**Kick-off: 200 W servo motor with holding brake**

Our machine builders need a compact AC servo motor for feed axes and small lifting axes. The axis must stay put when power is cut. We plan 50,000 a year. It is a mid-priced product, so cost matters, but not ahead of torque and life.

**Rating.** 200 W at 3,000 rpm: 0.64 Nm continuous, 1.92 Nm peak, with short runs at 5,000 rpm. The existing drive gives 220 V three-phase, 1.55 A continuous and 4.65 A peak. The brake must hold 1.3 Nm without power and release from a 24 V supply that may sag by a tenth.

**Feedback.** Incremental, 20 bits a turn, on 5 V and one RS-485 pair. The drive also needs the rotor angle at power-up.

**Mounting.** Standard 60 mm square flange, pilot 50 h7 by 3 mm, four 5.5 mm holes on a 70 mm circle. M5 socket screws go in from the motor's side. Shaft 14 h6, 30 mm long from the face, with a 5 x 5 x 20 key and an M4 end thread. Couplings use the outer 24 mm.

**Room.** At most 120 mm behind the mounting face, inside the 60 mm square. Cable exits may rise to 45 mm from the shaft axis. Mass at most 1.5 kg.

**Shaft loads.** 196 N across the shaft at the middle of the coupling length, and 68 N along it. Bearings must last 20,000 hours at rated speed.

**Surroundings.** Up to 40 °C, oil mist and splashes, bolted to an aluminium machine plate. The body must reach IP65; the connectors sit in a dry duct.

**Wiring.** The harness ends 200 mm from the motor in a six-way power connector (2 x 3, 4.2 mm pitch) and a nine-way signal connector (3 x 3, 4.14 mm pitch). Each lead must stand a 50 N tug.

---

**What the ratings ask**

200 W at 314 rad/s is 0.64 Nm. The 196 N load acts 18 mm ahead of the face, so it sets the front bearing. The brake needs springs, because it must hold without power. The 120 mm length has to take motor, brake and encoder in line, and 1.5 kg limits how much iron I can use.

**Torque from a 26 mm stack**

I choose twelve slots and ten poles, with one coil on each tooth. Overlapping coils would cross at both ends and use up length. These end turns stay within 5.5 mm of the stack.

The bore is 29 mm and the stack 26 mm long. At 0.72 Nm in the gap the shear is 0.72 / (2π × 0.01425² × 0.026) = 22 kPa, reasonable for a potted motor. Using the spare 14.5 mm of length for more stack would add about 0.2 kg inside the 52 mm bore (at about 7 g/cm³), plus housing, and break the mass limit.

Each tooth carries 74 turns of 0.4 mm wire, four coils to a phase. I estimate 44 mWb of linked flux with hot magnets, so rated torque is 1.5 × 5 × 0.044 × 1.55 × √2 = 0.72 Nm, less about 0.04 for seal, bearings and iron. At peak current the iron saturates, and I expect about 1.99 Nm at the shaft.

A one-piece stator would have to be wound through the 1.3 mm gap between tooth tips. Twelve separate T-shaped packs are wound in the open, then closed into a ring.

**Getting the heat out**

Copper loss is 3 × 1.55² × 3.2 Ω = 23 W cold, and more when hot. The wire runs at 1.55 / 0.126 = 12 A/mm², so cooling matters. Epoxy fills the slots, buries the end turns and reaches the housing wall.

The housing is extruded aluminium. A die-cast barrel 71.5 mm long would need about 1.25 mm of draft a side, only for boring to remove it. The housing is shrunk on with 0.08 mm of interference. At 100 °C aluminium outgrows steel by 11e-6 × 52 × 80 = 0.046 mm, so about 0.03 mm remains, less tolerances still to be set.

**The rotor**

Ten 2.6 mm magnets are glued to flats on a laminated core, under a 0.15 mm aramid band. At 5,000 rpm a 3.4 g magnet pulls about 12 N, which puts only about 5 MPa in the band. Running clearance is 0.35 mm a side. Two brass rings close the ends and give metal for balancing.

The core is pressed on a C45 shaft with 0.04 mm of interference and no key. The sintered brake hub would be at risk of cracking at that fit, so it has its own ground seat with 0.02 mm.

**Carrying the shaft loads**

The bearing centres are 76.5 mm apart and the load acts 25 mm ahead of the front one. The front bearing therefore carries 196 × 101.5 / 76.5 = 260 N. With 68 N of thrust and the 40 N preload its equivalent load is about 345 N. A 6002 rated at 5.6 kN then lasts (5600 / 345)³ million turns, about 23,800 hours at 3,000 rpm.

That bearing locates the shaft, between a shoulder and a circlip inside, and between the flange and a screwed steel retainer outside. The rear 6000 floats against a wave washer, so the housing can grow with heat. Shaft bending is 4,900 Nmm / 332 mm³ = 15 MPa at the front bearing, and in the circlip groove about 56 MPa even with a fourfold notch effect, against some 250 MPa for C45 in fatigue.

**Where the brake goes**

Behind the rear bearing, the 23.3 mm brake would push the code disc from 11 to about 35 mm beyond that bearing's centre, and its dust would be on the encoder's side. I put it between the winding and the rear bearing, screwed and dowelled to the rear shield.

Six springs of 7.6 N/mm, compressed 2.8 mm, give 127 N. The phenolic disc rubs on both faces at 18.4 mm mean radius. With friction 0.4 it holds 2 × 0.4 × 127 × 0.0184 = 1.87 Nm; 1.3 Nm needs friction 0.28.

The coil has 1,490 turns and 89 Ω. Hot and at 21.6 V it gives 276 ampere-turns. I estimate 174 N of pull at a 0.2 mm gap, which releases the brake, but at 0.25 mm only 124 N against the springs' 121. The gap starts at 0.10 to 0.12 mm, set by spacers ground in grades; measured pull must set the wear limit.

**Twenty bits behind the rear bearing**

A glass disc with 1,024 lines, each split into 1,024 steps, gives 2²⁰ steps a turn. A steel hub is drawn onto a ground taper on the shaft. Only then is the disc centred within 0.003 mm and bonded. At 13 mm track radius that error is 0.8 arc minutes, far coarser than one step, so the remaining error is stored in the controller. Two Hall sensors over a ring magnet give the start-up angle. A PPS body carries the board and slows heat from the shield.

**Body, screws and seals**

The flange, rear shield and encoder cover are die-cast A380, machined at their fits, joints and holes; at 50,000 a year the dies pay. Stampings, mouldings and a cold-formed brake pot follow the same logic.

The body's corners are cut back so that M5 heads and a key reach the mounting holes. Four M3 x 80 tie screws enter from the rear and end in blind threads in the flange, so they open no path through the mounting face. The three retainer screws do pass through the flange, so each has a sealing ring under its head. Three O-rings close the body joints, a 15 x 25 x 4 lip seal closes the shaft, and a moulded gasket and grommet close each cable exit.

**Leads through a full motor**

The power outlet stands above the brake. The three phase cores run forward in a glass-braid sleeve, through an 8 mm way cut in pot, armature and brake plate, to a ring-shaped connection board. Earth ends on a bright pad on the housing. A jaw and saddle neck the 5 mm power lead by 0.9 mm; a crimped ferrule holds the encoder lead. The encoder lead arrives finished, because its board plug passes the cover's 8.5 mm hole.

**Assembly and service**

1. Fit bearing and retainer to the flange. Shrink the housing on the wound ring, pot it, and join the two.
2. Build the rotor, slide on the energised brake, and press on the rear bearing by its inner ring.
3. Fit this group to the rear shield and guide it into the stator from behind. Press the shaft into the front inner ring, which is backed by a tube, so no press force passes through balls.
4. Fit circlip, tie screws, encoder, cover, leads and oil seal.

The encoder is reached by four cover screws. To reach the brake, the encoder, tie screws, key, oil seal and circlip come off, and so do the power lead's plug and jacket, because the brake's cores run through them. Then the shaft is pressed out of the front bearing, and the rear bearing is pulled. The potted stator is replaced with its housing.

**Check against the brief**

- Continuous and peak torque: to be tested. Estimates are about 0.68 and 1.99 Nm; the peak has only 4% in hand. If either falls short, the stack must grow within the 0.16 kg left.
- 5,000 rpm: to be tested. I expect about 150 V between phases with cold magnets, below the 220 V supply, before the winding's own drop under load, which must be worked out.
- Brake: to be tested, both friction and low-voltage release. New, it holds 1.87 Nm on paper, and 1.3 Nm down to friction 0.28. Worn to a 0.25 mm gap, the springs give 121 N and it needs 0.29. The braked shaft has about 0.9° of play, so a loaded axis can settle that far; the machine builders must say whether it may.
- Feedback: 20 bits by count, to be tested on the first boards. The sensor's pin numbers must be checked against its data sheet before boards are ordered.
- Flange, key and thread: met, all drawn at the brief's sizes. The shaft is 14 mm only over its outer 24 mm, and 15 mm behind. That and the seal's nose, 0.5 mm ahead of the pilot, need room in the machine and the buyer's agreement.
- Length: met, 105.5 mm of 120. Height over the outlets: met, 40 mm of 45.
- Mass: estimated at 1.34 kg, to be weighed.
- Bearing life: not yet shown. The 23,800 hours are fatigue life, with 6% in hand on load; the grease's life at running heat must be worked out.
- 40 °C surroundings: to be tested on the plate. The body alone cannot shed the heat, so the plate it needs must be worked out.
- IP65: to be tested. The plugs are not sealed.
- Leads: met, about 250 mm to reach the 200 mm asked, with both connectors. The 50 N tug is to be tested, above all at the power plug, where the crimped cores take it without a clamp, and may need one.
- Cost: not costed. Graded spacers, picked encoder shims and in-place disc centring all add work at 50,000 a year.

design.py (build123d, millimetres) builds the pieces and their assembly, and ends with product, the parts list, where each made piece names the folder of its shop programs. Its other words: bodies: what moves as one, the first standing still; joins: how the copies of a body hold; joints: a tree, each at 0 in the pose drawn; after: joints that move first; loose: taken away before the rest moves; flexible: thin and springy; stops: copies that meet at the end of a range; springs: their two ends; cables: drawn only; order: each copy with the way it comes from, and how far; show: about six seconds of the product at work; stands: false if it is held, hung or bolted down; mounted: what a wall, door or bench holds; in_place: wound, tied or threaded where it sits; carries: the load of its use; yearly: how many are made in a year; spec: the ratings, loads, sizes and flows of such a product; drives: what moves each axis; tools: tool points with their payload; tolerances: datums, sizes and fits that matter, by piece. Part 1 of 3:

FILE: design.py
"""AC servo motor: 60 mm frame, 200 W, 220 V, twelve slots and ten poles, with spring brake and 20-bit encoder.

Pieces are drawn about z, which points along the shaft toward its output end; y is up.
"""

from functools import cache
from math import atan2, cos, degrees, radians, sin, sqrt, tan

from build123d import *


# Mounting face: 60 mm servo flange, pilot 50 h7, four M5 clearance holes on PCD 70
FRAME, FLANGE_T, FLANGE_CORNER = 60, 7.5, 4
PILOT_D, PILOT_H, RECESS_D = 50, 3, 46.5
MOUNT_PCD, MOUNT_HOLE = 70, 5.5
NOSE_D, NOSE_H = 29, 3.5
# Shaft end: 14 h6 x 30, key DIN 6885 5 x 5 x 20, M4 x 15
SHAFT_D, SHAFT_TIP, SHAFT_USABLE = 14, 30, 24
KEY_W, KEY_L, KEYWAY_DEPTH, KEY_ANGLE = 5, 20, 3, 218
END_THREAD, END_THREAD_L = 4, 15

# Body section and its two pinwheels of screws
RELIEF, CORNER_FLAT, EDGE_R = 19.5, 29.5, 1
TIE_AT, COVER_SCREW_AT, NOTCH_R = (-16.5, 26.5), (16.5, 26.5), 3.3
FRONT_DOWEL_AT, DOWEL_AT, DOWEL_D, DOWEL_SLIP, DOWEL_DEPTH = (11.5, 27), (-11.5, -27), 2, 2.1, 4
BORE, LAND_D = 52, 50.6
SPIGOT_D, SPIGOT_L, SPIGOT_BORE = BORE - 0.04, 4, 47
GROOVE_D, GROOVE_W, GROOVE_AT = 50.4, 1.4, 1.9  # for O-rings 50 x 1
CLEAR = {2: 2.2, 2.5: 2.9, 3: 3.4}
TAP_DRILL = {2: 1.6, 2.5: 2.05, 3: 2.5, 4: 3.3}
STOCK, LEAD, PRESS = 0.5, 0.4, 0.04  # machining stock on castings, lead-in chamfer, press fit H7/s6
DRAFT, CORE_DRAFT, CAST_R = 1, 3, 0.5

# Sealed bearings 6002 and 6000, and the oil seal: bore, outside, width
FRONT_BEARING, REAR_BEARING, OIL_SEAL = (15, 32, 9), (10, 26, 8), (15, 25, 4)
FRONT_RING_D, REAR_RING_D = 20.4, 15.1
RETAINER_PCD, RETAINER_D, RETAINER_BORE, RETAINER_T = 40, 47, 29, 2.5
RETAINER_SINK_D, RETAINER_SINK = 5, 2
RETAINER_PEG_D, RETAINER_PEG_H, RETAINER_PEG_HOLE, RETAINER_PEG_DEPTH = 3, 1.2, 3.1, 1.5

HOUSING_END, SHIELD_T, BODY_END = -79, 4, -105.5
HOUSING_L = -FLANGE_T - HOUSING_END
COVER_AT = HOUSING_END - SHIELD_T
COVER_L, COVER_FLOOR, TIE_NOTCH, SCREW_NOTCH = COVER_AT - BODY_END, 2.5, 4, 3
RETAINER_AT = -FLANGE_T - SPIGOT_L
FRONT_SEAT = RETAINER_AT + FRONT_BEARING[2]
FLANGE_END = RETAINER_AT + 0.2  # the bearing stands proud, so that the retainer always clamps it
CORE_FRONT, SHEET, SHEETS = -20.5, 0.5, 52
INTERLOCK_D, INTERLOCK_H, INTERLOCK_TIGHT = 1.2, 0.25, 0.02  # half-sheared pegs, by which the die stacks the sheets into packs
CORE_L = SHEET * SHEETS
CORE_REAR, CORE_MID = CORE_FRONT - CORE_L, CORE_FRONT - CORE_L / 2

# Stator segment, with its tooth along x
SLOTS, STATOR_BORE, SHRINK_FIT = 12, 29, 0.08  # goes into the housing at 150 C, and is still 0.03 tight at 100 C
STATOR_D = BORE + SHRINK_FIT
TOOTH_W, TIP_W, TIP_ROOT, TIP_SLOPE, YOKE_AT = 4.2, 6.2, 15.7, 30, 22.9
RIB_AT, RIB_R, PEG_AT, PEG_HOLE = 24.8, 0.5, 23.7, 1.5
STATOR_INTERLOCKS = ((17.5, 0), (21.3, 0))
LINER_T, LINER_TIP, LINER_YOKE, LINER_LAP = 0.25, 3.3, 5.9, 2  # the liner laps the insulator at each end of the stack
LINER_L = CORE_L + 2 * LINER_LAP
SADDLE_R, GUIDE_H, GUIDE_T, GUIDE_W = 0.8, 5.5, 1, 11.2
SADDLE_H, SADDLE_END = LINER_LAP + SADDLE_R, PEG_AT + 1
WIRE_D, WIRE_PITCH, LONG_LAYERS, LONG_TURNS, SHORT_LAYERS, SHORT_TURNS = 0.4, 0.43, 4, 15, 2, 7  # 74 turns a tooth
LINED_W = TOOTH_W + 2 * LINER_T
COIL_START = (YOKE_AT - LINER_T - WIRE_PITCH / 2, LINED_W / 2 + WIRE_PITCH / 2)
COIL_FINISH = (COIL_START[0] - WIRE_PITCH, -COIL_START[1] - (LONG_LAYERS + SHORT_LAYERS - 1) * WIRE_PITCH)
RING_BOARD_T, RING_BOARD_D, RING_BOARD_BORE, TAIL_HOLE = 1.2, 50, 30.4, 0.7
RING_BOARD_AT = CORE_REAR - GUIDE_H - RING_BOARD_T
TAIL_END = RING_BOARD_AT - 0.6 - CORE_MID
PHASE_R, PHASE_ANGLES, PHASE_HOLE = 18, {"U": 75, "V": 90, "W": 105}, 1
POTTING_FRONT, POTTING_REAR = CORE_FRONT + GUIDE_H + 0.5, RING_BOARD_AT - 1.6

# Rotor
POLES, ROTOR_D, MAGNET_SEAT, MAGNET_W, NIB_D, BAND_T = 10, 28, 11.4, 6.5, 24.8, 0.15
COLLAR_D, CORE_BORE, NECK_D, BALANCE_D, BALANCE_T = 19, 16, 12, 27.5, 2
COLLAR_AT, ROTOR_INTERLOCK_PCD = CORE_FRONT + BALANCE_T, 20

# Brake, from its seat on the rear shield forward
BRAKE_D, BRAKE_PILOT_D, BRAKE_BORE, BRAKE_H = 50.5, SPIGOT_BORE - 0.05, 13, 15.5
POLE_D, WINDOW_D, WINDOW_DEPTH = 23, 38.5, 12
AIR_GAP, ARMATURE_T, DISC_T, PLATE_T, PLATE_BORE = 0.1, 2.8, 2.5, 2.4, 31.5
DISC_D, DISC_FACE_BORE, DISC_RELIEF, DISC_BOSS_D, DISC_BOSS_H = 40.4, 33, 0.3, 28, 2.4
SPACER_D, SPACER_BORE, SPACER_PLAY, SPACER_L = 4, CLEAR[2], 0.1, AIR_GAP + ARMATURE_T + DISC_T
SPRING_D, SPRING_WIRE, SPRING_COILS, SPRING_FITTED, SPRING_FREE, SPRING_POCKET = 4, 0.7, 9, 10, 12.8, 4.2
SPRING_PCD, SPACER_PCD, BRAKE_PCD = 44.5, 45, 42.5
SPACER_ANGLE, BRAKE_SCREW_ANGLE, BRAKE_DOWEL_ANGLE, BRAKE_DOWEL_DEPTH = 30, 45, 225, 3
HUB_AF, HUB_CORNER, HUB_BORE, HUB_L, HUB_PLAY, HUB_LEAD, HUB_LAND = 18, 2, 13, 7, 0.08, 0.6, 0.2
HUB_PRESS = 0.02  # a light, close press for the thin sintered hub: bore H6, seat js5
BOBBIN_D, BOBBIN_H, BOBBIN_WALL, BOBBIN_ROOT = WINDOW_D - 0.4, WINDOW_DEPTH - 0.3, 0.6, 0.75
POLE_FACE = HOUSING_END + BRAKE_H
DISC_AT = POLE_FACE + AIR_GAP + ARMATURE_T
HUB_AT, PLATE_FRONT = DISC_AT + DISC_RELIEF, POLE_FACE + SPACER_L + PLATE_T
# The cable way along the top of plate, armature and pot, and the sleeve in which the phase cores pass it
WAY_W, WAY_FLOOR, WAY_DEPTH = 8, 21, 10.5
PHASE_SLEEVE_D, PHASE_SLEEVE_BORE, PHASE_SLEEVE_Y, PHASE_SLEEVE_AT, PHASE_SLEEVE_L, PHASE_SLEEVE_HELD = 3.5, 2.5, 23.7, -64, 8, 2

# Rear bearing and encoder. The shield's hole clears the inner ring and the encoder hub
REAR_SEAT, WAVE_H, SHIELD_NOSE, SHIELD_NOSE_D, SHIELD_HOLE, SHIELD_POCKET_D = -79.5, 1, -90.5, 31, 16, 48.5
REAR_BEARING_AT = REAR_SEAT - REAR_BEARING[2]
ENCODER_AT, ENCODER_H, ENCODER_D, ENCODER_PCD, ENCODER_ANGLE = COVER_AT - SPIGOT_L, 10.2, 35, 39.5, 15
SHIM_T, ENCODER_BORE = 0.4, SHIELD_NOSE_D + 0.1
ENCODER_BOARD_AT, ENCODER_BOARD_D, ENCODER_BOARD_FLAT, ENCODER_BOARD_HOLE = ENCODER_AT - SHIM_T - ENCODER_H, 46, 19, 7
BOARD_T, BOARD_PEG_R, BOARD_PEG_ANGLES, BOARD_PEG_D, BOARD_PEG_HOLE = 1.6, 16.5, (120, 290), 1.2, 1.3
TAPER_AT, TAPER_D, TAPER_L, TAPER = -88.5, 9, 6, 0.1  # 1 in 10
CODE_HUB_AT, CODE_HUB_D, CODE_HUB_L, CODE_NOSE_D, CODE_NOSE_L, CODE_FLANGE_D = -89, 12, 7.8, 13, 2.4, 19
CODE_DISC_AT, CODE_DISC_D, CODE_DISC_T, CODE_TRACK_R, CENTRING_ROOM = -94.8, 29.5, 1, 13, 0.2
ANGLE_MAGNET_D, ANGLE_MAGNET_T, HALL_R, HALL_ANGLES = 18, 1, 10, (-105, -15)
SOCKET_AT = 11.5

# Outlet covers: length along the lead, width, corner radius, screws, the lead's offset and diameter
POWER_OUTLET = dict(length=18.5, width=17, corner=1, screws=((-1.2, 6.3), (-1.2, -6.3)), offset=0, lead=5)
ENCODER_OUTLET = dict(length=17, width=14, corner=1.8, screws=((-6.3, -4.8), (6.3, 4.8)), offset=-1.8, lead=4)
POWER_OUTLET_AT, ENCODER_OUTLET_AT = -67.8, -97
OUTLET_H, OUTLET_WALL, OUTLET_DRAFT, OUTLET_NOTCH, LEAD_H = 10, 2, 1.5, 2, 4.2
GASKET_W, GASKET_T, REBATE_H, GROMMET_L, GROMMET_WALL = 1, 1.5, 1.2, 2.5, 1
OUTLET_LIP, FERRULE_L, FERRULE_WALL = 1, 1.8, 0.5
SLEEVE_T, POWER_SLEEVE_L, ENCODER_SLEEVE_L = 0.8, 4, 4.6
ENCODER_HOLE = 8.5  # passes the board plug, so that the lead comes finished and tested
# Under the power outlet, from its middle along the lead: the cores' hole, the cord grip and the earth point
POWER_HOLE_X, POWER_HOLE = 1.5, 6
GRIP_D, GRIP_L, GRIP_END = POWER_OUTLET["lead"] - 0.9, 2.2, POWER_OUTLET["length"] / 2 - GROMMET_L
JAW_W, WING_AT, WING_T, WING_L = 9.2, 4, 2.2, 5
EARTH_X, EARTH_PAD_D, EARTH_PAD_DEPTH, LUG_ANGLE, LUG_REACH, LUG_PAD_W = -4.3, 5.8, 0.2, 108, 4.2, 3

# Shaft cap and plugs
CAP_AT, CAP_D, CAP_BRIM_D, CAP_RIB, CAP_WALL, CAP_DRAFT = NOSE_H + 0.2, 17.2, 29, 12, 1.2, 0.5
CAP_MOUTH_D, CAP_MOUTH_L = 15.6, 1.5  # clears the journal behind the shaft's shoulder
PLUG_PITCH, PLUG_W, PLUG_BODY_L, PLUG_SILO_L = 4.14, 13.8, 10.5, 9
CLAMP_W, CLAMP_L, CLAMP_HIGH, CLAMP_LOW, CLAMP_RAMP, CLAMP_RIBS = PLUG_W + 4, 18, PLUG_W / 2 + 1.9, 4.8, (5.5, 11.5), 5
CLAMP_SCREW_AT, CLAMP_POCKET, CLAMP_LIP, CLAMP_GRIP_D = (14.8, 5.4), 1.6, 1.2, ENCODER_OUTLET["lead"] - 0.6
ENCODER_PLUG_AT, ENCODER_PLUG_ROLL = (-25, -43), 40
POWER_PLUG_AT, POWER_PLUG_PITCH, POWER_PLUG_W, POWER_TAILS = (-86, 42), 4.2, 13.8, 12  # Mini-Fit Jr., six ways

ON_BASE = (Align.CENTER, Align.CENTER, Align.MIN)
HANGING = (Align.CENTER, Align.CENTER, Align.MAX)


def turned(point, angle):
    """A point turned about the axis."""
    c, s = cos(radians(angle)), sin(radians(angle))
    return (point[0] * c - point[1] * s, point[0] * s + point[1] * c)


def circle_of(pcd, count, start=0):
    return [turned((pcd / 2, 0), start + 360 / count * k) for k in range(count)]


def pinwheel(point):
    return [turned(point, 90 * k) for k in range(4)]


def slope(angle):
    return tan(radians(angle))


def chamfered(corners):
    """The points of a profile (r, z); a third number is a chamfer at that corner."""
    points = []
    for k, corner in enumerate(corners):
        here = Vector(corner[:2])
        if len(corner) == 2:
            points.append(corner)
            continue
        for other in (corners[k - 1], corners[(k + 1) % len(corners)]):
            end = here + (Vector(other[:2]) - here).normalized() * corner[2]
            points.append((end.X, end.Y))
    return points


def half_section(corners):
    """The sketch of a turned shape."""
    with BuildSketch(Plane.XZ) as section:
        with BuildLine():
            Polyline(*chamfered(corners), close=True)
        make_face()
    return section.sketch


def tapped_hole(size, depth):
    """A blind thread below z = 0, with the tap drill's run-out and point."""
    core, floor = TAP_DRILL[size] / 2, -drilled_depth(size, depth)
    with BuildPart() as hole:
        revolve(half_section([(0, 0), (size / 2, 0), (size / 2, -depth), (core, -depth), (core, floor), (0, floor - core * slope(20))]), Axis.Z)
    return hole.part


def drilled_depth(size, depth):
    return depth + 1.6 * (size - TAP_DRILL[size])


def drafted(outline, start, end, angle):
    """A prism that narrows from z = start to z = end, as a die or mould wants it."""
    with BuildPart() as prism:
        extrude(Pos(Z=start) * outline, end - start)
        walls = [face for face in prism.faces() if abs(face.normal_at().Z) < 0.5]
        draft(walls, Plane((0, 0, start), z_dir=(0, 0, end - start)), angle)
    return prism.part


def floor_edges(part, z):
    return part.faces().filter_by(Plane.XY).filter_by_position(Axis.Z, z - 0.01, z + 0.01).edges()


def circles(part, *places):
    """The round edges about the axis at each (r, z)."""
    return [edge for edge in part.edges().filter_by(GeomType.CIRCLE)
            if any(abs(edge.radius - r) + (edge.arc_center - Vector(0, 0, z)).length < 0.01 for r, z in places)]


def ring(outside, bore, height):
    with BuildPart() as plain:
        Cylinder(outside / 2, height, align=ON_BASE)
        Hole(bore / 2)
    return plain.part


def half_sheared(blank, thickness, points, across, high, tight=0):
    """A sheet with pegs pushed up out of it, each over a pit of its own size."""
    with BuildPart() as sheet:
        add(blank)
        with Locations(*[(x, y, thickness) for x, y in points]):
            Cylinder((across + tight) / 2, high, align=ON_BASE)
        with Locations(*points):
            Cylinder(across / 2, high, align=ON_BASE, mode=Mode.SUBTRACT)
    return sheet.part


def lamination(outline, interlocks, end):
    """One sheet of a pack. The end sheet is pierced where the others have pegs, so that the packs leave the die apart."""
    with BuildPart() as sheet:
        extrude(outline, SHEET)
        if end:
            with Locations(*interlocks):
                Hole(INTERLOCK_D / 2)
    return sheet.part if end else half_sheared(sheet.part, SHEET, interlocks, INTERLOCK_D, INTERLOCK_H, INTERLOCK_TIGHT)


MOUNT_HOLES, TIE_HOLES, COVER_HOLES = circle_of(MOUNT_PCD, 4, 45), pinwheel(TIE_AT), pinwheel(COVER_SCREW_AT)
RETAINER_HOLES, RETAINER_PEGS = circle_of(RETAINER_PCD, 3, 90), circle_of(RETAINER_PCD, 3, 30)
SPRING_HOLES, SPACER_HOLES = circle_of(SPRING_PCD, 6), circle_of(SPACER_PCD, 3, SPACER_ANGLE)
BRAKE_HOLES, ENCODER_HOLES = circle_of(BRAKE_PCD, 3, BRAKE_SCREW_ANGLE), circle_of(ENCODER_PCD, 2, ENCODER_ANGLE)
BRAKE_DOWEL_AT, BOARD_PEGS = turned((BRAKE_PCD / 2, 0), BRAKE_DOWEL_ANGLE), [turned((BOARD_PEG_R, 0), angle) for angle in BOARD_PEG_ANGLES]
ROTOR_INTERLOCKS = circle_of(ROTOR_INTERLOCK_PCD, POLES // 2, 180 / POLES)
TIE_THREAD_L, COVER_THREAD_L, BRAKE_THREAD_L, ENCODER_THREAD_L, STUB_THREAD_L = 5.3, 8, 5, 4.8, 7.5


# ---------------------------------------------------------------- Housing


@cache
def body_outline():
    """The square with four relieved corners, which clear the M5 mounting screws and their key."""
    half, foot = FRAME / 2, CORNER_FLAT * sqrt(2) - RELIEF
    corner = [(half, RELIEF), (foot, RELIEF), (RELIEF, foot), (RELIEF, half)]
    with BuildSketch() as outline:
        Polygon(*[turned(p, 90 * k) for k in range(4) for p in corner], align=None)
        fillet(outline.vertices(), EDGE_R)
    return outline.sketch


def spigot(root, way, length=SPIGOT_L):
    """The turned outline of a spigot with its O-ring groove, from its shoulder to its end."""
    r, near, far = SPIGOT_D / 2, GROOVE_AT - GROOVE_W / 2, GROOVE_AT + GROOVE_W / 2
    rows = [(r, 0), (r, near), (GROOVE_D / 2, near), (GROOVE_D / 2, far), (r, far), (r, length, LEAD)]
    return [(row[0], root + way * row[1], *row[2:]) for row in rows]


SWING = 43  # a radius that clears the flange's corners
SEAL_SEAT, THROAT_D = NOSE_H - OIL_SEAL[2], 23
FLANGE_FRONT = [(SWING, 0), (PILOT_D / 2, 0), (PILOT_D / 2, PILOT_H, LEAD), (RECESS_D / 2 - 1, PILOT_H)]
FLANGE_SEAL_BORE = [(NOSE_D / 2 + 1, NOSE_H), (OIL_SEAL[1] / 2, NOSE_H, LEAD), (OIL_SEAL[1] / 2, SEAL_SEAT), (THROAT_D / 2, SEAL_SEAT)]
FLANGE_BEARING_BORE = [(FRONT_BEARING[1] / 2, FLANGE_END, LEAD), (FRONT_BEARING[1] / 2, FRONT_SEAT), (RETAINER_BORE / 2, FRONT_SEAT),
                       (RETAINER_BORE / 2, FRONT_SEAT + 0.5), (THROAT_D / 2, FRONT_SEAT + 0.5)]


@cache
def flange_casting():
    """The front flange as it leaves the die."""
    back, end, web, lean = -FLANGE_T - STOCK, FLANGE_END - STOCK, -3, slope(CORE_DRAFT)
    pilot, nose, seat = PILOT_H + STOCK, NOSE_H + STOCK, FRONT_SEAT - STOCK
    with BuildPart() as casting:
        with BuildSketch(Plane.XY.offset(back)):
            RectangleRounded(FRAME, FRAME, FLANGE_CORNER)
        extrude(amount=STOCK - back, taper=DRAFT)
        with BuildSketch(Plane.XY.offset(STOCK)):
            Circle(PILOT_D / 2 + STOCK)
        extrude(amount=PILOT_H, taper=CORE_DRAFT)
        with BuildSketch(Plane.XY.offset(pilot)):
            Circle(RECESS_D / 2)
        extrude(amount=-pilot, taper=CORE_DRAFT, mode=Mode.SUBTRACT)
        with BuildSketch():
            Circle(NOSE_D / 2 + NOSE_H * lean)
        extrude(amount=nose, taper=CORE_DRAFT)
        with BuildSketch(Plane.XY.offset(back)):
            Circle(BORE / 2 + STOCK)
        extrude(amount=end - back, taper=CORE_DRAFT)
        # Six pockets leave a bearing hub, tied to the spigot by the bosses for the retainer's screws and pegs
        with BuildSketch(Plane.XY.offset(end)) as pockets:
            Circle(SPIGOT_BORE / 2 - STOCK)
            Circle(FRONT_BEARING[1] / 2 + 2.5, mode=Mode.SUBTRACT)
            with PolarLocations(RETAINER_PCD / 2, 6, 90):
                Rectangle(10, 7, mode=Mode.SUBTRACT)
            fillet(pockets.vertices(), 1.2)
        extrude(amount=web - end, taper=CORE_DRAFT, mode=Mode.SUBTRACT)
        fillet(floor_edges(casting.part, 0) + floor_edges(casting.part, web), CAST_R)
        with Locations(*RETAINER_HOLES):
            Cone(RETAINER_SINK_D / 2, RETAINER_SINK_D / 2 + RETAINER_SINK * lean, RETAINER_SINK, align=HANGING, mode=Mode.SUBTRACT)
        seal, bearing, throat = OIL_SEAL[1] / 2 - 0.3, FRONT_BEARING[1] / 2 - 0.3, THROAT_D / 2 - 0.3
        revolve(half_section([(0, nose), (seal, nose), (seal - nose * lean, 0), (throat - 0.2, 0), (throat, seat),
                              (bearing - (seat - end) * lean, seat), (bearing, end), (0, end)]), Axis.Z, mode=Mode.SUBTRACT)
        fillet(circles(casting.part, (PILOT_D / 2 + STOCK, STOCK), (BORE / 2 + STOCK, back), (bearing - (seat - end) * lean, seat)), CAST_R)
        with Locations(*[(x, y, back) for x, y in MOUNT_HOLES]):
            Cone(MOUNT_HOLE / 2 - 0.75, MOUNT_HOLE / 2 - 0.25, STOCK - back, align=ON_BASE, mode=Mode.SUBTRACT)
    return casting.part


def make_front_flange():
    with BuildPart() as flange:
        add(flange_casting())
        over = NOSE_H + 2
        revolve(half_section([*FLANGE_FRONT, (FLANGE_FRONT[-1][0], over), (SWING, over)]), Axis.Z, mode=Mode.SUBTRACT)
        revolve(half_section([(0, over), (FLANGE_SEAL_BORE[0][0], over), *FLANGE_SEAL_BORE, *FLANGE_BEARING_BORE[::-1],
                              *spigot(-FLANGE_T, -1, -FLANGE_T - FLANGE_END)[::-1], (SWING, -FLANGE_T), (SWING, FLANGE_END - 2), (0, FLANGE_END - 2)]),
                Axis.Z, mode=Mode.SUBTRACT)
        with Locations(*MOUNT_HOLES):
            Hole(MOUNT_HOLE / 2)
        with Locations(*RETAINER_HOLES):
            Hole(CLEAR[2.5] / 2)
        with Locations(*[(x, y, FLANGE_END) for x, y in RETAINER_PEGS]):
            Cylinder(RETAINER_PEG_HOLE / 2, RETAINER_PEG_DEPTH, align=ON_BASE, mode=Mode.SUBTRACT)
        with Locations(*[Pos(x, y, -FLANGE_T) * Rot(X=180) for x, y in TIE_HOLES]):
            add(tapped_hole(3, TIE_THREAD_L), mode=Mode.SUBTRACT)
        with Locations((*FRONT_DOWEL_AT, -FLANGE_T)):
            Cylinder(DOWEL_SLIP / 2, DOWEL_DEPTH, align=ON_BASE, mode=Mode.SUBTRACT)
    return flange.part


# The bore from the rear face: O-ring lead-in, stator seat, shoulder, ramp, seat of the flange's spigot
MOUTH_R, MOUTH_L, STATOR_STOP = BORE / 2 + LEAD, 1, CORE_FRONT - HOUSING_END
HOUSING_BORE = [(MOUTH_R, 0), (BORE / 2, MOUTH_L), (BORE / 2, STATOR_STOP), (LAND_D / 2, STATOR_STOP), (LAND_D / 2, HOUSING_L - 10),
                (BORE / 2, HOUSING_L - 5), (BORE / 2, HOUSING_L - MOUTH_L), (MOUTH_R, HOUSING_L)]
# An outlet's x runs along its lead, and its z out of the motor
POWER_SEAT = Plane((0, FRAME / 2, POWER_OUTLET_AT - HOUSING_END), x_dir=(0, 0, 1), z_dir=(0, 1, 0))
ENCODER_SEAT = Plane((0, FRAME / 2 + (ENCODER_OUTLET_AT - COVER_AT) * slope(DRAFT), ENCODER_OUTLET_AT - COVER_AT),
                     x_dir=(1, 0, 0), z_dir=(0, 1, -slope(DRAFT)))
TOP_WALL = 8  # depth of the holes that pass through the top wall


def make_stator_housing():
    with BuildPart() as housing:
        extrude(body_outline(), HOUSING_L)
        revolve(half_section([(0, 0), *HOUSING_BORE, (0, HOUSING_L)]), Axis.Z, mode=Mode.SUBTRACT)
        with Locations(*TIE_HOLES):
            Hole(CLEAR[3] / 2)
        with Locations(*[Pos(x, y) * Rot(X=180) for x, y in COVER_HOLES]):
            add(tapped_hole(3, COVER_THREAD_L), mode=Mode.SUBTRACT)
        with Locations((*DOWEL_AT, 0), (*FRONT_DOWEL_AT, HOUSING_L)):
            Cylinder(DOWEL_D / 2, 2 * DOWEL_DEPTH, mode=Mode.SUBTRACT)
            Cylinder(DOWEL_D / 2 - 0.1, 2 * (DOWEL_DEPTH + 0.6), mode=Mode.SUBTRACT)
        with BuildSketch(POWER_SEAT):
            with Locations(*POWER_OUTLET["screws"]):
                Circle(2 / 2)
            with Locations((POWER_HOLE_X, 0)):
                Circle(POWER_HOLE / 2)
            with Locations((EARTH_X, 0)):
                Circle(3 / 2)
        extrude(amount=-TOP_WALL, mode=Mode.SUBTRACT)
        # The earth lug's pad is milled bright, and masked from the paint
        with BuildSketch(POWER_SEAT):
            with Locations((EARTH_X, 0)):
                Circle(EARTH_PAD_D / 2)
            with Locations(Pos(EARTH_X, 0) * Rot(Z=LUG_ANGLE) * Pos(LUG_REACH / 2, 0)):
                SlotCenterToCenter(LUG_REACH, LUG_PAD_W)
        extrude(amount=-EARTH_PAD_DEPTH, mode=Mode.SUBTRACT)
    return housing.part


WAVE_SEAT = REAR_BEARING_AT - WAVE_H - HOUSING_END
SHIELD_BACK, SHIELD_TIP = ENCODER_AT - HOUSING_END, SHIELD_NOSE - HOUSING_END
SHIELD_BORE = [(SPIGOT_BORE / 2, SPIGOT_L, LEAD), (SPIGOT_BORE / 2, 0), (REAR_BEARING[1] / 2, 0, LEAD), (REAR_BEARING[1] / 2, WAVE_SEAT),
               (SHIELD_HOLE / 2, WAVE_SEAT), (SHIELD_HOLE / 2, SHIELD_TIP)]
SHIELD_PILOT = [(SHIELD_NOSE_D / 2, SHIELD_TIP, LEAD), (SHIELD_NOSE_D / 2, SHIELD_BACK)]


@cache
def shield_casting():
    """The rear shield as it leaves the die."""
    back, end, tip, lean = -SHIELD_T - STOCK, SHIELD_BACK - STOCK, SHIELD_TIP - STOCK, slope(CORE_DRAFT)
    with BuildPart() as casting:
        add(drafted(body_outline(), STOCK, back, DRAFT))
        for root, way in ((STOCK, 1), (back, -1)):
            with BuildSketch(Plane.XY.offset(root)):
                Circle(BORE / 2 + STOCK)
            extrude(amount=way * SPIGOT_L, taper=CORE_DRAFT)
        with BuildSketch(Plane.XY.offset(end)):
            Circle(SHIELD_NOSE_D / 2 + STOCK)
        extrude(amount=tip - end, taper=CORE_DRAFT)
        # Two pockets for the brake screws' heads, between the encoder's bosses
        with BuildSketch(Plane.XY.offset(end)) as pockets:
            Circle(SHIELD_POCKET_D / 2)
            Circle(SHIELD_NOSE_D / 2 + 1.5, mode=Mode.SUBTRACT)
            Rectangle(BORE, 6, ENCODER_ANGLE, mode=Mode.SUBTRACT)
            fillet(pockets.vertices(), 1.5)
        extrude(amount=-SHIELD_T - end, taper=CORE_DRAFT, mode=Mode.SUBTRACT)
        mouth, bearing, hole, floor = SPIGOT_BORE / 2 - 0.3, REAR_BEARING[1] / 2 - 0.3, SHIELD_HOLE / 2 - 0.3, WAVE_SEAT + STOCK
        revolve(half_section([(0, SPIGOT_L + STOCK), (mouth, SPIGOT_L + STOCK), (mouth - SPIGOT_L * lean, STOCK), (bearing, STOCK),
                              (bearing + WAVE_SEAT * lean, floor), (hole, floor), (hole - 0.2, tip), (0, tip)]), Axis.Z, mode=Mode.SUBTRACT)
        fillet(floor_edges(casting.part, -SHIELD_T), CAST_R)
        fillet(circles(casting.part, (BORE / 2 + STOCK, STOCK), (BORE / 2 + STOCK, back), (mouth - SPIGOT_L * lean, STOCK),
                       (bearing + WAVE_SEAT * lean, floor), (SHIELD_NOSE_D / 2 + STOCK, end)), CAST_R)
    return casting.part


def make_rear_shield():
    with BuildPart() as shield:
        add(shield_casting())
        revolve(half_section([(SWING, 0), *spigot(0, 1), *SHIELD_BORE, *SHIELD_PILOT, *spigot(-SHIELD_T, -1)[::-1], (SWING, -SHIELD_T)]),
                Axis.Z, mode=Mode.INTERSECT)
        with Locations(*TIE_HOLES, *COVER_HOLES):
            Hole(CLEAR[3] / 2)
        with Locations(*BRAKE_HOLES):
            Hole(CLEAR[2.5] / 2)
        with Locations(DOWEL_AT, BRAKE_DOWEL_AT):
            Hole(DOWEL_SLIP / 2)
        with Locations(*[Pos(x, y, SHIELD_BACK) * Rot(X=180) for x, y in ENCODER_HOLES]):
            add(tapped_hole(2.5, ENCODER_THREAD_L), mode=Mode.SUBTRACT)
    return shield.part


def notch(screw_at):
    """Room for a screw's head, open to the side and to the corner relief."""
    (x, y), reach = screw_at, 6
    with BuildSketch() as room:
        with Locations((x + (reach - NOTCH_R) * x / abs(x), y + reach - NOTCH_R)):
            RectangleRounded(2 * reach, 2 * reach, NOTCH_R)
    return room.sketch


COVER_BORE = [(MOUTH_R, 0), (BORE / 2, -MOUTH_L), (BORE / 2, -SPIGOT_L - 0.5), (BORE / 2 - 1, -SPIGOT_L - 1.5)]


@cache
def cover_casting():
    """The encoder cover as it leaves the die."""
    with BuildPart() as casting:
        add(drafted(body_outline(), STOCK, -COVER_L, DRAFT))
        fillet(casting.edges().group_by(Axis.Z)[0], 0.5)
        with BuildSketch(Plane.XY.offset(STOCK)):
            Circle(BORE / 2 - 0.3)
        extrude(amount=COVER_FLOOR - COVER_L - STOCK, taper=2, mode=Mode.SUBTRACT)
        fillet(floor_edges(casting.part, COVER_FLOOR - COVER_L), 2 * CAST_R)
        with PolarLocations(0, 4):
            add(drafted(notch(TIE_AT), STOCK, -TIE_NOTCH, CORE_DRAFT), mode=Mode.SUBTRACT)
            add(drafted(notch(COVER_SCREW_AT), -COVER_L, SCREW_NOTCH - COVER_L, CORE_DRAFT), mode=Mode.SUBTRACT)
    return casting.part


def make_encoder_cover():
    with BuildPart() as cover:
        add(cover_casting())
        revolve(half_section([(0, 1), (SWING, 1), (SWING, 0), *COVER_BORE, (0, COVER_BORE[-1][1])]), Axis.Z, mode=Mode.SUBTRACT)
        with Locations(*COVER_HOLES):
            Hole(CLEAR[3] / 2)
        with Locations(DOWEL_AT):
            Cylinder(DOWEL_SLIP / 2, DOWEL_DEPTH, align=HANGING, mode=Mode.SUBTRACT)
        with BuildSketch(ENCODER_SEAT):
            Circle(ENCODER_HOLE / 2)
            with Locations(*ENCODER_OUTLET["screws"]):
                Circle(2 / 2)
        extrude(amount=-TOP_WALL, mode=Mode.SUBTRACT)
    return cover.part


def make_bearing_retainer():
    """Clamps the front bearing's outer ring; three pegs centre and clock it in the flange"""
    with BuildPart() as retainer:
        add(half_sheared(ring(RETAINER_D, RETAINER_BORE, RETAINER_T), RETAINER_T, RETAINER_PEGS, RETAINER_PEG_D, RETAINER_PEG_H))
        with Locations(*RETAINER_HOLES):
            Hole(2.5 / 2)
    return retainer.part


# ---------------------------------------------------------------- Stator


@cache
def segment_outline():
    """One T-shaped segment; its rib lies in the next one's groove"""
    half, flank, tip = 180 / SLOTS, TOOTH_W / 2, TIP_W / 2
    side = [(STATOR_BORE / 2 - 2, tip), (TIP_ROOT - (tip - flank) * slope(TIP_SLOPE), tip), (TIP_ROOT, flank), (YOKE_AT, flank),
            (YOKE_AT, YOKE_AT * slope(half)), turned((FRAME / 2, 0), half)]
    with BuildSketch() as outline:
        Polygon(*[(x, -y) for x, y in side], *side[::-1], align=None)
        fillet([v for v in outline.vertices() if abs(abs(v.Y) - flank) < 0.01], 2 * LINER_T)
        Circle(STATOR_D / 2, mode=Mode.INTERSECT)
        Circle(STATOR_BORE / 2, mode=Mode.SUBTRACT)
        with Locations(turned((RIB_AT, 0), half)):
            Circle(RIB_R)
        with Locations(turned((RIB_AT, 0), -half)):
            Circle(RIB_R + 0.02, mode=Mode.SUBTRACT)
        with Locations((PEG_AT, 0)):
            Circle(PEG_HOLE / 2, mode=Mode.SUBTRACT)
    return outline.sketch


def make_stator_lamination():
    return lamination(segment_outline(), STATOR_INTERLOCKS, end=False)


def make_stator_end_lamination():
    return lamination(segment_outline(), STATOR_INTERLOCKS, end=True)


def make_tooth_insulator():
    """Carries the tooth's outline on past the stack, under the liners' ends: a saddle between two guides, pegged into the stack"""
    flank, tip, start = TOOTH_W / 2, TIP_W / 2, TIP_ROOT - GUIDE_T / 2
    side = [(STATOR_BORE / 2 - 2, tip), (TIP_ROOT - (tip - flank) * slope(TIP_SLOPE), tip), (TIP_ROOT, flank)]
    with BuildSketch() as guides:
        Polygon(*[(x, -y) for x, y in side], *side[::-1], align=None)
        Circle(STATOR_BORE / 2, mode=Mode.SUBTRACT)
        with Locations((YOKE_AT, 0)):
            Rectangle(GUIDE_T, GUIDE_W, align=(Align.MIN, Align.CENTER))
    with BuildPart() as insulator:
        with BuildSketch(Plane.YZ.offset(start)) as saddle:
            Rectangle(TOOTH_W, SADDLE_H, align=(Align.CENTER, Align.MIN))
            fillet(saddle.vertices().group_by(Axis.Y)[-1], SADDLE_R)
        extrude(amount=SADDLE_END - start)
        for guide in guides.sketch.faces():
            add(drafted(guide, 0, GUIDE_H, 0.6))
        with Locations((PEG_AT, 0)):
            Cone(PEG_HOLE / 2 - 0.15, PEG_HOLE / 2 - 0.06, 2, align=HANGING)
    return insulator.part


def make_slot_liner():
    """Film formed to the tooth's tip, flank and yoke; it stands past both ends of the stack"""
    flank, inside = TOOTH_W / 2, TOOTH_W / 2 + LINER_T
    tip = Vector(TIP_ROOT - (LINER_TIP - flank) * slope(TIP_SLOPE), LINER_TIP)
    across = Vector(0, LINER_T / sin(radians(TIP_SLOPE)))
    with BuildPart() as liner:
        with BuildSketch() as fold:
            Polygon(tip, (TIP_ROOT, flank), (YOKE_AT, flank), (YOKE_AT, LINER_YOKE), (YOKE_AT - LINER_T, LINER_YOKE), (YOKE_AT - LINER_T, inside),
                    (TIP_ROOT + LINER_T * slope((90 - TIP_SLOPE) / 2), inside), tip + across, align=None)
            fillet(fold.vertices().filter_by_position(Axis.Y, inside - 0.01, inside + 0.01), LINER_T)
            fillet(fold.vertices().group_by(Axis.Y)[0], 2 * LINER_T)
        extrude(amount=LINER_L / 2, both=True)
    return liner.part


# The winding's two steps, from the yoke inward: turns side by side, layers
COIL_STEPS = ((SHORT_TURNS, LONG_LAYERS + SHORT_LAYERS), (LONG_TURNS, LONG_LAYERS))
COIL_FACE, COIL_WINDOW = YOKE_AT - LINER_T, (LINED_W, CORE_L + 2 * SADDLE_H)


def make_coil():
    """Four full layers and two short ones at the yoke, with both ends led to the connection board"""
    crests = []
    for turn in range(LONG_TURNS):
        top = LINED_W / 2 + WIRE_PITCH * next(layers for turns, layers in COIL_STEPS if turn < turns)
        crests += [(COIL_FACE - (turn + along) * WIRE_PITCH, top - down * WIRE_D) for along, down in ((0, 0.35), (0.3, 0), (0.7, 0))]
    inner = COIL_FACE - LONG_TURNS * WIRE_PITCH
    with BuildSketch(Plane.YZ.offset(COIL_FACE)) as window:
        RectangleRounded(*COIL_WINDOW, SADDLE_R)
    with BuildPart() as coil:
        with BuildSketch():
            Polygon((COIL_FACE, LINED_W / 2), *crests, (inner, crests[-3][1]), (inner, LINED_W / 2), align=None)
        sweep(path=window.sketch.wire())
        with BuildSketch(Plane.XY.offset(TAIL_END)):
            with Locations(COIL_START, COIL_FINISH):
                Circle(WIRE_D / 2)
        extrude(amount=-CORE_L / 2 - TAIL_END)
    return coil.part


def make_potting():
    """Poured in the housing: fills the slots, buries end turns and connection board, and ties them to the wall for cooling.
    Its rear mouth leads the rotor in, and a boss holds the phase cores' sleeve"""
    coil_end, trim = COIL_FACE - LONG_TURNS * WIRE_PITCH + 0.1, 0.15  # the liners are trimmed within that
    with BuildPart() as tooth:
        for turns, layers in COIL_STEPS:
            build = layers * WIRE_PITCH
            with BuildSketch(Plane.YZ.offset(COIL_FACE + 0.1)):
                RectangleRounded(COIL_WINDOW[0] + 2 * build, COIL_WINDOW[1] + 2 * build, SADDLE_R + build)
            extrude(amount=-turns * WIRE_PITCH - 0.1)
        # Guides, saddle and the liners' flaps: from, to, width, and height past the stack
        for start, end, width, high in ((STATOR_BORE / 2 - 1, coil_end, TIP_W + 0.05, GUIDE_H), (COIL_FACE - 0.05, YOKE_AT + GUIDE_T, GUIDE_W, GUIDE_H),
                                        (YOKE_AT, SADDLE_END, TOOTH_W, SADDLE_H), (TIP_ROOT - 0.7 - trim, coil_end, 2 * (LINER_TIP + 2 * LINER_T + trim), LINER_LAP + trim),
                                        (COIL_FACE - 0.05, YOKE_AT + trim, 2 * (LINER_YOKE + trim), LINER_LAP + trim)):
            with Locations(((start + end) / 2, 0)):
                Box(end - start, width, CORE_L + 2 * high)
        with Locations(COIL_START, COIL_FINISH):
            Box(TAIL_HOLE, TAIL_HOLE, 0.05 - TAIL_END, align=HANGING)
    front, rear, held = POTTING_FRONT - CORE_MID, POTTING_REAR - CORE_MID, PHASE_SLEEVE_AT + PHASE_SLEEVE_L - CORE_MID
    boss_end, bore = held - PHASE_SLEEVE_HELD, STATOR_BORE / 2
    with BuildPart() as potting:
        revolve(half_section([(bore, rear, LEAD), (FRAME / 2, rear), (FRAME / 2, front), (bore, front)]), Axis.Z)
        with Locations((0, WAY_FLOOR + 0.4, boss_end)):
            Box(WAY_W - 2, WAY_W, rear - boss_end, align=(Align.CENTER, Align.MIN, Align.MIN))
        wall = [(r - 0.02, z + HOUSING_END - CORE_MID) for r, z in HOUSING_BORE[1:-1]]
        revolve(half_section([(0, wall[0][1]), *wall, (0, wall[-1][1])]), Axis.Z, mode=Mode.INTERSECT)
        with Locations((0, PHASE_SLEEVE_Y, held)):
            Cylinder(PHASE_SLEEVE_D / 2 + 0.02, PHASE_SLEEVE_L, align=HANGING, mode=Mode.SUBTRACT)
        with Locations((0, 0, -CORE_L / 2)):
            add(ring(FRAME, 2 * COIL_FACE - 0.2, CORE_L), mode=Mode.SUBTRACT)
        with Locations((0, 0, RING_BOARD_AT - CORE_MID)):
            add(ring(RING_BOARD_D + 0.04, RING_BOARD_BORE - 0.04, RING_BOARD_T), mode=Mode.SUBTRACT)
        with PolarLocations(0, SLOTS):
            add(tooth.part, mode=Mode.SUBTRACT)
    return potting.part


def make_lead_sleeve():
    """Keeps the three phase cores together, and off the brake's edges"""
    return ring(PHASE_SLEEVE_D, PHASE_SLEEVE_BORE, PHASE_SLEEVE_L)


TOOTH_ANGLES = [360 / SLOTS * k for k in range(SLOTS)]
PHASE_PADS = {phase: turned((PHASE_R, 0), angle) for phase, angle in PHASE_ANGLES.items()}


def make_connection_board():
    """Joins the coils into three phases and a star point"""
    with BuildPart() as board:
        with BuildSketch():
            Circle(RING_BOARD_D / 2)
            Circle(RING_BOARD_BORE / 2, mode=Mode.SUBTRACT)
            with Locations(*[turned(end, angle) for angle in TOOTH_ANGLES for end in (COIL_START, COIL_FINISH)]):
                Circle(TAIL_HOLE / 2, mode=Mode.SUBTRACT)
            with Locations(*PHASE_PADS.values()):
                Circle(PHASE_HOLE / 2, mode=Mode.SUBTRACT)
        extrude(amount=RING_BOARD_T)
    return board.part


# ---------------------------------------------------------------- Rotor

FRONT_JOURNAL, REAR_JOURNAL = FRONT_BEARING[0] + 0.01, REAR_BEARING[0] + 0.01  # m5
CORE_SEAT, HUB_SEAT = CORE_BORE + PRESS, HUB_BORE + HUB_PRESS
CIRCLIP_D, CIRCLIP_W = 14.3, 1.1  # groove for DIN 471 15 x 1
SHOULDER_AT, SHAFT_TAIL = SHAFT_TIP - SHAFT_USABLE, TAPER_AT - TAPER_L
# Each end of the shaft, from its tip to the collar
SHAFT_FRONT = [(0, SHAFT_TIP), (SHAFT_D / 2, SHAFT_TIP, 0.8), (SHAFT_D / 2, SHOULDER_AT), (FRONT_JOURNAL / 2, SHOULDER_AT - 1),
               (FRONT_JOURNAL / 2, RETAINER_AT), (COLLAR_D / 2, RETAINER_AT, LEAD)]
SHAFT_REAR = [(0, SHAFT_TAIL), ((TAPER_D - TAPER * TAPER_L) / 2, SHAFT_TAIL, 0.3), (TAPER_D / 2, TAPER_AT), (REAR_JOURNAL / 2, TAPER_AT + 0.8),
              (REAR_JOURNAL / 2, REAR_SEAT), (NECK_D / 2, REAR_SEAT), (NECK_D / 2, HUB_AT - 0.8), (HUB_SEAT / 2, HUB_AT),
              (HUB_SEAT / 2, HUB_AT + HUB_L), (CORE_BORE / 2 - 0.25, HUB_AT + HUB_L), (CORE_BORE / 2 - 0.25, CORE_REAR - BALANCE_T - 1.5),
              (CORE_SEAT / 2, CORE_REAR - BALANCE_T - 0.5), (CORE_SEAT / 2, COLLAR_AT), (COLLAR_D / 2, COLLAR_AT, LEAD)]


def key_outline(over):
    """The keyway's floor: round at the inner end, and open past the shaft's tip by over."""
    floor = Plane((SHAFT_D / 2 - KEYWAY_DEPTH, 0, 0), x_dir=(0, 0, 1), z_dir=(1, 0, 0))
    with BuildSketch(floor) as outline:
        with Locations((KEY_W / 2 - KEY_L, 0)):
            Circle(KEY_W / 2)
            Rectangle(KEY_L - KEY_W / 2 + over, KEY_W, align=(Align.MIN, Align.CENTER))
    return outline.sketch


def make_shaft():
    with BuildPart() as shaft:
        revolve(half_section([*SHAFT_FRONT, *SHAFT_REAR[::-1]]), Axis.Z)
        with Locations((0, 0, FRONT_SEAT)):
            add(ring(COLLAR_D, CIRCLIP_D, CIRCLIP_W), mode=Mode.SUBTRACT)
        extrude(Pos(Z=SHAFT_TIP) * key_outline(1), KEY_W, mode=Mode.SUBTRACT)
        with Locations((0, 0, SHAFT_TIP)):
            add(tapped_hole(END_THREAD, END_THREAD_L), mode=Mode.SUBTRACT)
        with Locations(Pos(Z=SHAFT_TAIL) * Rot(X=180)):
            add(tapped_hole(3, STUB_THREAD_L), mode=Mode.SUBTRACT)
    return shaft.part


def make_key():
    with BuildPart() as key:
        extrude(key_outline(-0.2), KEY_W)
        chamfer(key.edges().group_by(Axis.X)[-1], 0.25)
    return key.part


def pole_wedge(width):
    """A magnet's place: width at its flat, and flaring, so that the nibs between the poles are parallel."""
    top = width / 2 + (ROTOR_D / 2 + 1 - MAGNET_SEAT) * slope(180 / POLES)
    with BuildSketch() as wedge:
        Polygon((MAGNET_SEAT, -width / 2), (ROTOR_D / 2 + 1, -top), (ROTOR_D / 2 + 1, top), (MAGNET_SEAT, width / 2), align=None)
    return wedge.sketch


@cache
def rotor_outline():
    """Ten flats for the magnets, with a nib between each two"""
    with BuildSketch() as outline:
        Circle(NIB_D / 2)
        Circle(CORE_BORE / 2, mode=Mode.SUBTRACT)
        with PolarLocations(0, POLES):
            add(pole_wedge(MAGNET_W + 0.1), mode=Mode.SUBTRACT)
    return outline.sketch


def make_rotor_lamination():
    return lamination(rotor_outline(), ROTOR_INTERLOCKS, end=False)


def make_rotor_end_lamination():
    return lamination(rotor_outline(), ROTOR_INTERLOCKS, end=True)


def make_magnet():
    with BuildPart() as magnet:
        with BuildSketch():
            add(pole_wedge(MAGNET_W))
            Circle(ROTOR_D / 2, mode=Mode.INTERSECT)
        extrude(amount=CORE_L)
    return magnet.part


def make_balance_ring():
    """Closes each end of the magnets, and gives the metal that balancing takes off"""
    return ring(BALANCE_D, CORE_BORE, BALANCE_T)


def make_rotor_band():
    return ring(ROTOR_D + 2 * BAND_T, ROTOR_D, CORE_L)


def make_inner_ring(bearing, ring_d):
    with BuildPart() as inner:
        add(ring(ring_d, bearing[0], bearing[2]))
        chamfer(inner.edges().filter_by(GeomType.CIRCLE).group_by(SortBy.RADIUS)[0], 0.3)
    return inner.part


def make_outer_ring(bearing, ring_d):
    with BuildPart() as outer:
        add(ring(bearing[1], ring_d + 0.6, bearing[2]))
        chamfer(outer.edges().filter_by(GeomType.CIRCLE).group_by(SortBy.RADIUS)[-1], 0.3)
    return outer.part

def make_circlip():
    with BuildPart() as circlip:
        with BuildSketch():
            with Locations((0, -0.5)):
                Circle(8.9)
            with Locations((-2.2, 8.8), (2.2, 8.8)):
                Circle(1.7)
                Circle(0.85, mode=Mode.SUBTRACT)
            Circle(CIRCLIP_D / 2, mode=Mode.SUBTRACT)
            Rectangle(1.2, 12, align=(Align.CENTER, Align.MIN), mode=Mode.SUBTRACT)
        extrude(amount=1)
    return circlip.part


def make_oil_seal():
    """Its rubber case is 0.2 over the bore."""
    lip, case, width = OIL_SEAL[0] / 2, OIL_SEAL[1] / 2 + 0.1, OIL_SEAL[2]
    with BuildPart() as seal:
        revolve(half_section([(case, 0, 0.3), (case, width), (case - 1, width), (case - 1, 1.2), (lip + 1.8, 1.2), (lip + 1.8, width - 0.5),
                              (lip + 0.8, width - 0.5), (lip - 0.2, width - 1.4), (lip + 0.8, 1.2), (lip + 0.8, 0)]), Axis.Z)
    return seal.part


def make_wave_washer():
    return ring(REAR_BEARING[1] - 0.3, 21, WAVE_H)


# ---------------------------------------------------------------- Brake

BRAKE_PILOT = [(BRAKE_PILOT_D / 2, 0, LEAD), (BRAKE_PILOT_D / 2, SPIGOT_L + 0.3), (BRAKE_D / 2, SPIGOT_L + 0.3, 0.3)]


def make_brake_body():
    """The pot magnet, with spring pockets and threads in its outer pole. The cable way is open to the coil and to the pole face,
    so that the wound bobbin drops in with its cores already soldered on"""
    with BuildPart() as body:
        revolve(half_section([(BRAKE_BORE / 2, 0, LEAD), *BRAKE_PILOT, (BRAKE_D / 2, BRAKE_H), (BRAKE_BORE / 2, BRAKE_H)]), Axis.Z)
        with BuildSketch(Plane.XY.offset(BRAKE_H)):
            Circle(WINDOW_D / 2)
            Circle(POLE_D / 2, mode=Mode.SUBTRACT)
        extrude(amount=-WINDOW_DEPTH, mode=Mode.SUBTRACT)
        with Locations((0, WINDOW_D / 2 - 1, BRAKE_H)):
            Box(WAY_W, 10, WAY_DEPTH, align=(Align.CENTER, Align.MIN, Align.MAX), mode=Mode.SUBTRACT)
        with Locations(*[(x, y, BRAKE_H) for x, y in SPRING_HOLES]):
            Hole(SPRING_POCKET / 2, SPRING_FITTED - AIR_GAP)
        with Locations(*[(x, y, BRAKE_H) for x, y in SPACER_HOLES]):
            add(tapped_hole(2, BRAKE_THREAD_L), mode=Mode.SUBTRACT)
        with Locations(*[Pos(x, y) * Rot(X=180) for x, y in BRAKE_HOLES]):
            add(tapped_hole(2.5, BRAKE_THREAD_L), mode=Mode.SUBTRACT)
        with Locations(BRAKE_DOWEL_AT):
            Cylinder(DOWEL_D / 2, BRAKE_DOWEL_DEPTH, align=ON_BASE, mode=Mode.SUBTRACT)
            Cylinder(DOWEL_D / 2 - 0.1, BRAKE_DOWEL_DEPTH + 0.6, align=ON_BASE, mode=Mode.SUBTRACT)
    return body.part


BOBBIN_BORE = POLE_D + 0.2
BARREL_D = BOBBIN_BORE + 0.2 + 2 * BOBBIN_WALL
COIL_D = BOBBIN_D - 0.2


def make_brake_bobbin():
    """A tab clocks it in the cable way and covers the cores' joints; a slit lets the winding's start out"""
    bore, barrel, rim = BOBBIN_BORE / 2, BARREL_D / 2, BOBBIN_D / 2
    with BuildPart() as bobbin:
        revolve(half_section([(bore + 0.1, 0), (rim, 0), (rim, BOBBIN_WALL), (barrel, BOBBIN_ROOT), (barrel, BOBBIN_H - BOBBIN_ROOT),
                              (rim, BOBBIN_H - BOBBIN_WALL), (rim, BOBBIN_H), (bore, BOBBIN_H)]), Axis.Z)
        with Locations((0, WAY_FLOOR, BOBBIN_H)):
            Box(WAY_W - 0.4, WAY_FLOOR - rim + 1, BOBBIN_WALL, align=(Align.CENTER, Align.MAX, Align.MAX))
        with Locations((0, barrel + 0.4, BOBBIN_H)):
            Box(1.2, rim, 2 * BOBBIN_ROOT, align=(Align.CENTER, Align.MIN, Align.MAX), mode=Mode.SUBTRACT)
    return bobbin.part


def make_brake_coil():
    """1490 turns of 0.19 mm wire: 89 ohms, 6.5 W at 24 V"""
    return ring(COIL_D, BARREL_D, BOBBIN_H - 2 * BOBBIN_ROOT)


def brake_outline(slot=0):
    """The rim of armature and plate, notched for the cable way; the armature has a slot for each spacer too."""
    with BuildSketch() as outline:
        Circle(BRAKE_D / 2)
        with Locations((0, WAY_FLOOR + WAY_W / 2)):
            RectangleRounded(WAY_W, WAY_W, 1.5, mode=Mode.SUBTRACT)
        if slot:
            with PolarLocations(SPACER_PCD / 2 + 3, 3, SPACER_ANGLE):
                SlotCenterToCenter(6, slot, mode=Mode.SUBTRACT)
        fillet([v for v in outline.vertices() if Vector(v).length > BRAKE_D / 2 - 0.01 and abs(v.Y) > 0.01], 1.5)
    return outline.sketch


def make_armature():
    """Slides on the three spacers, which take the braking torque"""
    with BuildPart() as armature:
        extrude(brake_outline(SPACER_D + SPACER_PLAY), ARMATURE_T)
        Hole(BRAKE_BORE / 2 + 0.25)
    return armature.part


def hub_square(grow=0):
    with BuildSketch() as square:
        RectangleRounded(HUB_AF + 2 * grow, HUB_AF + 2 * grow, HUB_CORNER + grow)
    return square.sketch


def make_friction_disc(stock=0):
    """Bears on a ring at its rim only. Its boss floats on the square hub, with a lead-in toward it; stock is what facing and broach take"""
    rim, face, boss, lean, top, hole = DISC_D / 2, DISC_FACE_BORE / 2, DISC_BOSS_D / 2, DISC_RELIEF + stock, DISC_T + DISC_BOSS_H, HUB_PLAY / 2 - stock / 2
    with BuildPart() as disc:
        revolve(half_section([(0, DISC_RELIEF), (face - DISC_RELIEF, DISC_RELIEF), (face + stock, DISC_RELIEF - lean), (rim, -stock), (rim, DISC_T + stock),
                              (face + stock, DISC_T + stock), (face - DISC_RELIEF, DISC_T - DISC_RELIEF), (boss + 0.3, DISC_T - DISC_RELIEF), (boss, top), (0, top)]), Axis.Z)
        extrude(hub_square(hole), top, mode=Mode.SUBTRACT)
        loft([Pos(Z=top - HUB_LEAD - stock / 2) * hub_square(hole), Pos(Z=top) * hub_square(HUB_PLAY / 2 + HUB_LEAD)], ruled=True, mode=Mode.SUBTRACT)
    return disc.part


def hub_blank():
    """The hub's outside, with a lead-in for the disc that ends in a flat for the punch's edge."""
    with BuildPart() as blank:
        extrude(Pos(Z=HUB_LEAD) * hub_square(), HUB_L - HUB_LEAD)
        loft([hub_square(-HUB_LAND - HUB_LEAD), Pos(Z=HUB_LEAD) * hub_square(-HUB_LAND)], ruled=True)
    return blank.part


def make_brake_hub():
    with BuildPart() as hub:
        add(hub_blank())
        with Locations((0, 0, HUB_L)):
            CounterSinkHole(HUB_BORE / 2, HUB_BORE / 2 + LEAD, counter_sink_angle=90)
    return hub.part


PLATE_SINK_D = 4.5  # for ISO 10642 M2


def make_brake_plate():
    with BuildPart() as plate:
        extrude(brake_outline(), PLATE_T)
        Hole(PLATE_BORE / 2)
        with Locations(*[(x, y, PLATE_T) for x, y in SPACER_HOLES]):
            CounterSinkHole(SPACER_BORE / 2, PLATE_SINK_D / 2, counter_sink_angle=90)
    return plate.part


def make_brake_spacer():
    """Ground in sets of three, in grades 0.02 apart. The set is picked to the measured armature and disc for a gap of 0.10 to 0.12"""
    with BuildPart() as spacer:
        add(ring(SPACER_D, SPACER_BORE, SPACER_L))
    return spacer.part


def make_brake_spring():
    return ring(SPRING_D, SPRING_D - 2 * SPRING_WIRE, SPRING_FITTED)


# ---------------------------------------------------------------- Encoder

CODE_SHOULDER, CODE_SOCKET_L = CODE_DISC_AT - CODE_HUB_AT, CODE_HUB_AT - SHAFT_TAIL + 0.5
CODE_MOUTH = (TAPER_D - TAPER * (TAPER_AT - CODE_HUB_AT)) / 2
CODE_HUB_OUTSIDE = [(CODE_NOSE_D / 2, 0, 0.3), (CODE_NOSE_D / 2, -CODE_NOSE_L), (CODE_FLANGE_D / 2, -CODE_NOSE_L, 0.3), (CODE_FLANGE_D / 2, CODE_SHOULDER),
                    (CODE_HUB_D / 2, CODE_SHOULDER), (CODE_HUB_D / 2, -CODE_HUB_L, 0.3)]
CODE_HUB_BORE = [(CODE_MOUTH, 0, 0.3), (CODE_MOUTH - TAPER * CODE_SOCKET_L / 2, -CODE_SOCKET_L), (CLEAR[3] / 2, -CODE_SOCKET_L)]


def make_encoder_hub():
    """Drawn onto the shaft's ground taper by a centre screw before the disc goes on; steel, which grows with heat much as glass does"""
    with BuildPart() as hub:
        revolve(half_section([*CODE_HUB_OUTSIDE, (CLEAR[3] / 2, -CODE_HUB_L), *CODE_HUB_BORE[::-1]]), Axis.Z)
    return hub.part


def make_code_disc():
    """Its bore leaves room to centre it. On the turning shaft its track is brought within 0.003 of the axis (0.8 arc minutes) under a camera,
    and then the elastic adhesive is cured by ultraviolet light through the glass"""
    with BuildPart() as disc:
        add(ring(CODE_DISC_D, CODE_HUB_D + CENTRING_ROOM, CODE_DISC_T))
        chamfer(disc.edges().filter_by(GeomType.CIRCLE), 0.15)
    return disc.part


def make_angle_magnet():
    """Tells two Hall sensors the rotor's angle at power-up, before the index has passed"""
    return ring(ANGLE_MAGNET_D, CODE_HUB_D + 0.1, ANGLE_MAGNET_T)


def encoder_outline():
    with BuildSketch() as outline:
        Circle(ENCODER_D / 2)
        SlotCenterToCenter(ENCODER_PCD, 6.4, ENCODER_ANGLE)
        fillet([v for v in outline.vertices() if abs(Vector(v).length - ENCODER_D / 2) < 0.01 and abs(v.Y) > 0.01], 1)
    return outline.sketch


def make_encoder_shim():
    """Picked from 0.1 to 0.8 thick, so that the sensor stands 0.8 off the disc"""
    with BuildPart() as shim:
        extrude(encoder_outline(), SHIM_T)
        Hole(ENCODER_BORE / 2 + LEAD)
        with Locations(*ENCODER_HOLES):
            Hole(CLEAR[2.5] / 2)
    return shim.part


def make_encoder_body():
    """Carries the board on two pegs, which set the sensor over its track, and keeps the motor's heat from it"""
    with BuildPart() as body:
        extrude(encoder_outline(), -ENCODER_H, taper=DRAFT)
        pilot = ENCODER_BORE / 2
        revolve(half_section([(0, 0), (pilot + LEAD, 0), (pilot, -LEAD), (pilot + 0.1, -ENCODER_H), (0, -ENCODER_H)]), Axis.Z, mode=Mode.SUBTRACT)
        with Locations(*ENCODER_HOLES):
            Cone(CLEAR[2.5] / 2, CLEAR[2.5] / 2 - 0.1, ENCODER_H, align=HANGING, mode=Mode.SUBTRACT)
        with Locations(*[(x, y, -ENCODER_H) for x, y in BOARD_PEGS]):
            Cone(BOARD_PEG_D / 2 - 0.1, BOARD_PEG_D / 2, BOARD_T, align=HANGING)
    return body.part


# The encoder board is turned over about y: its parts look to the rear, its sensor at the disc
ENCODER_BOARD_HOLES, BOARD_PEG_HOLES = [(-x, y) for x, y in ENCODER_HOLES], [(-x, y) for x, y in BOARD_PEGS]
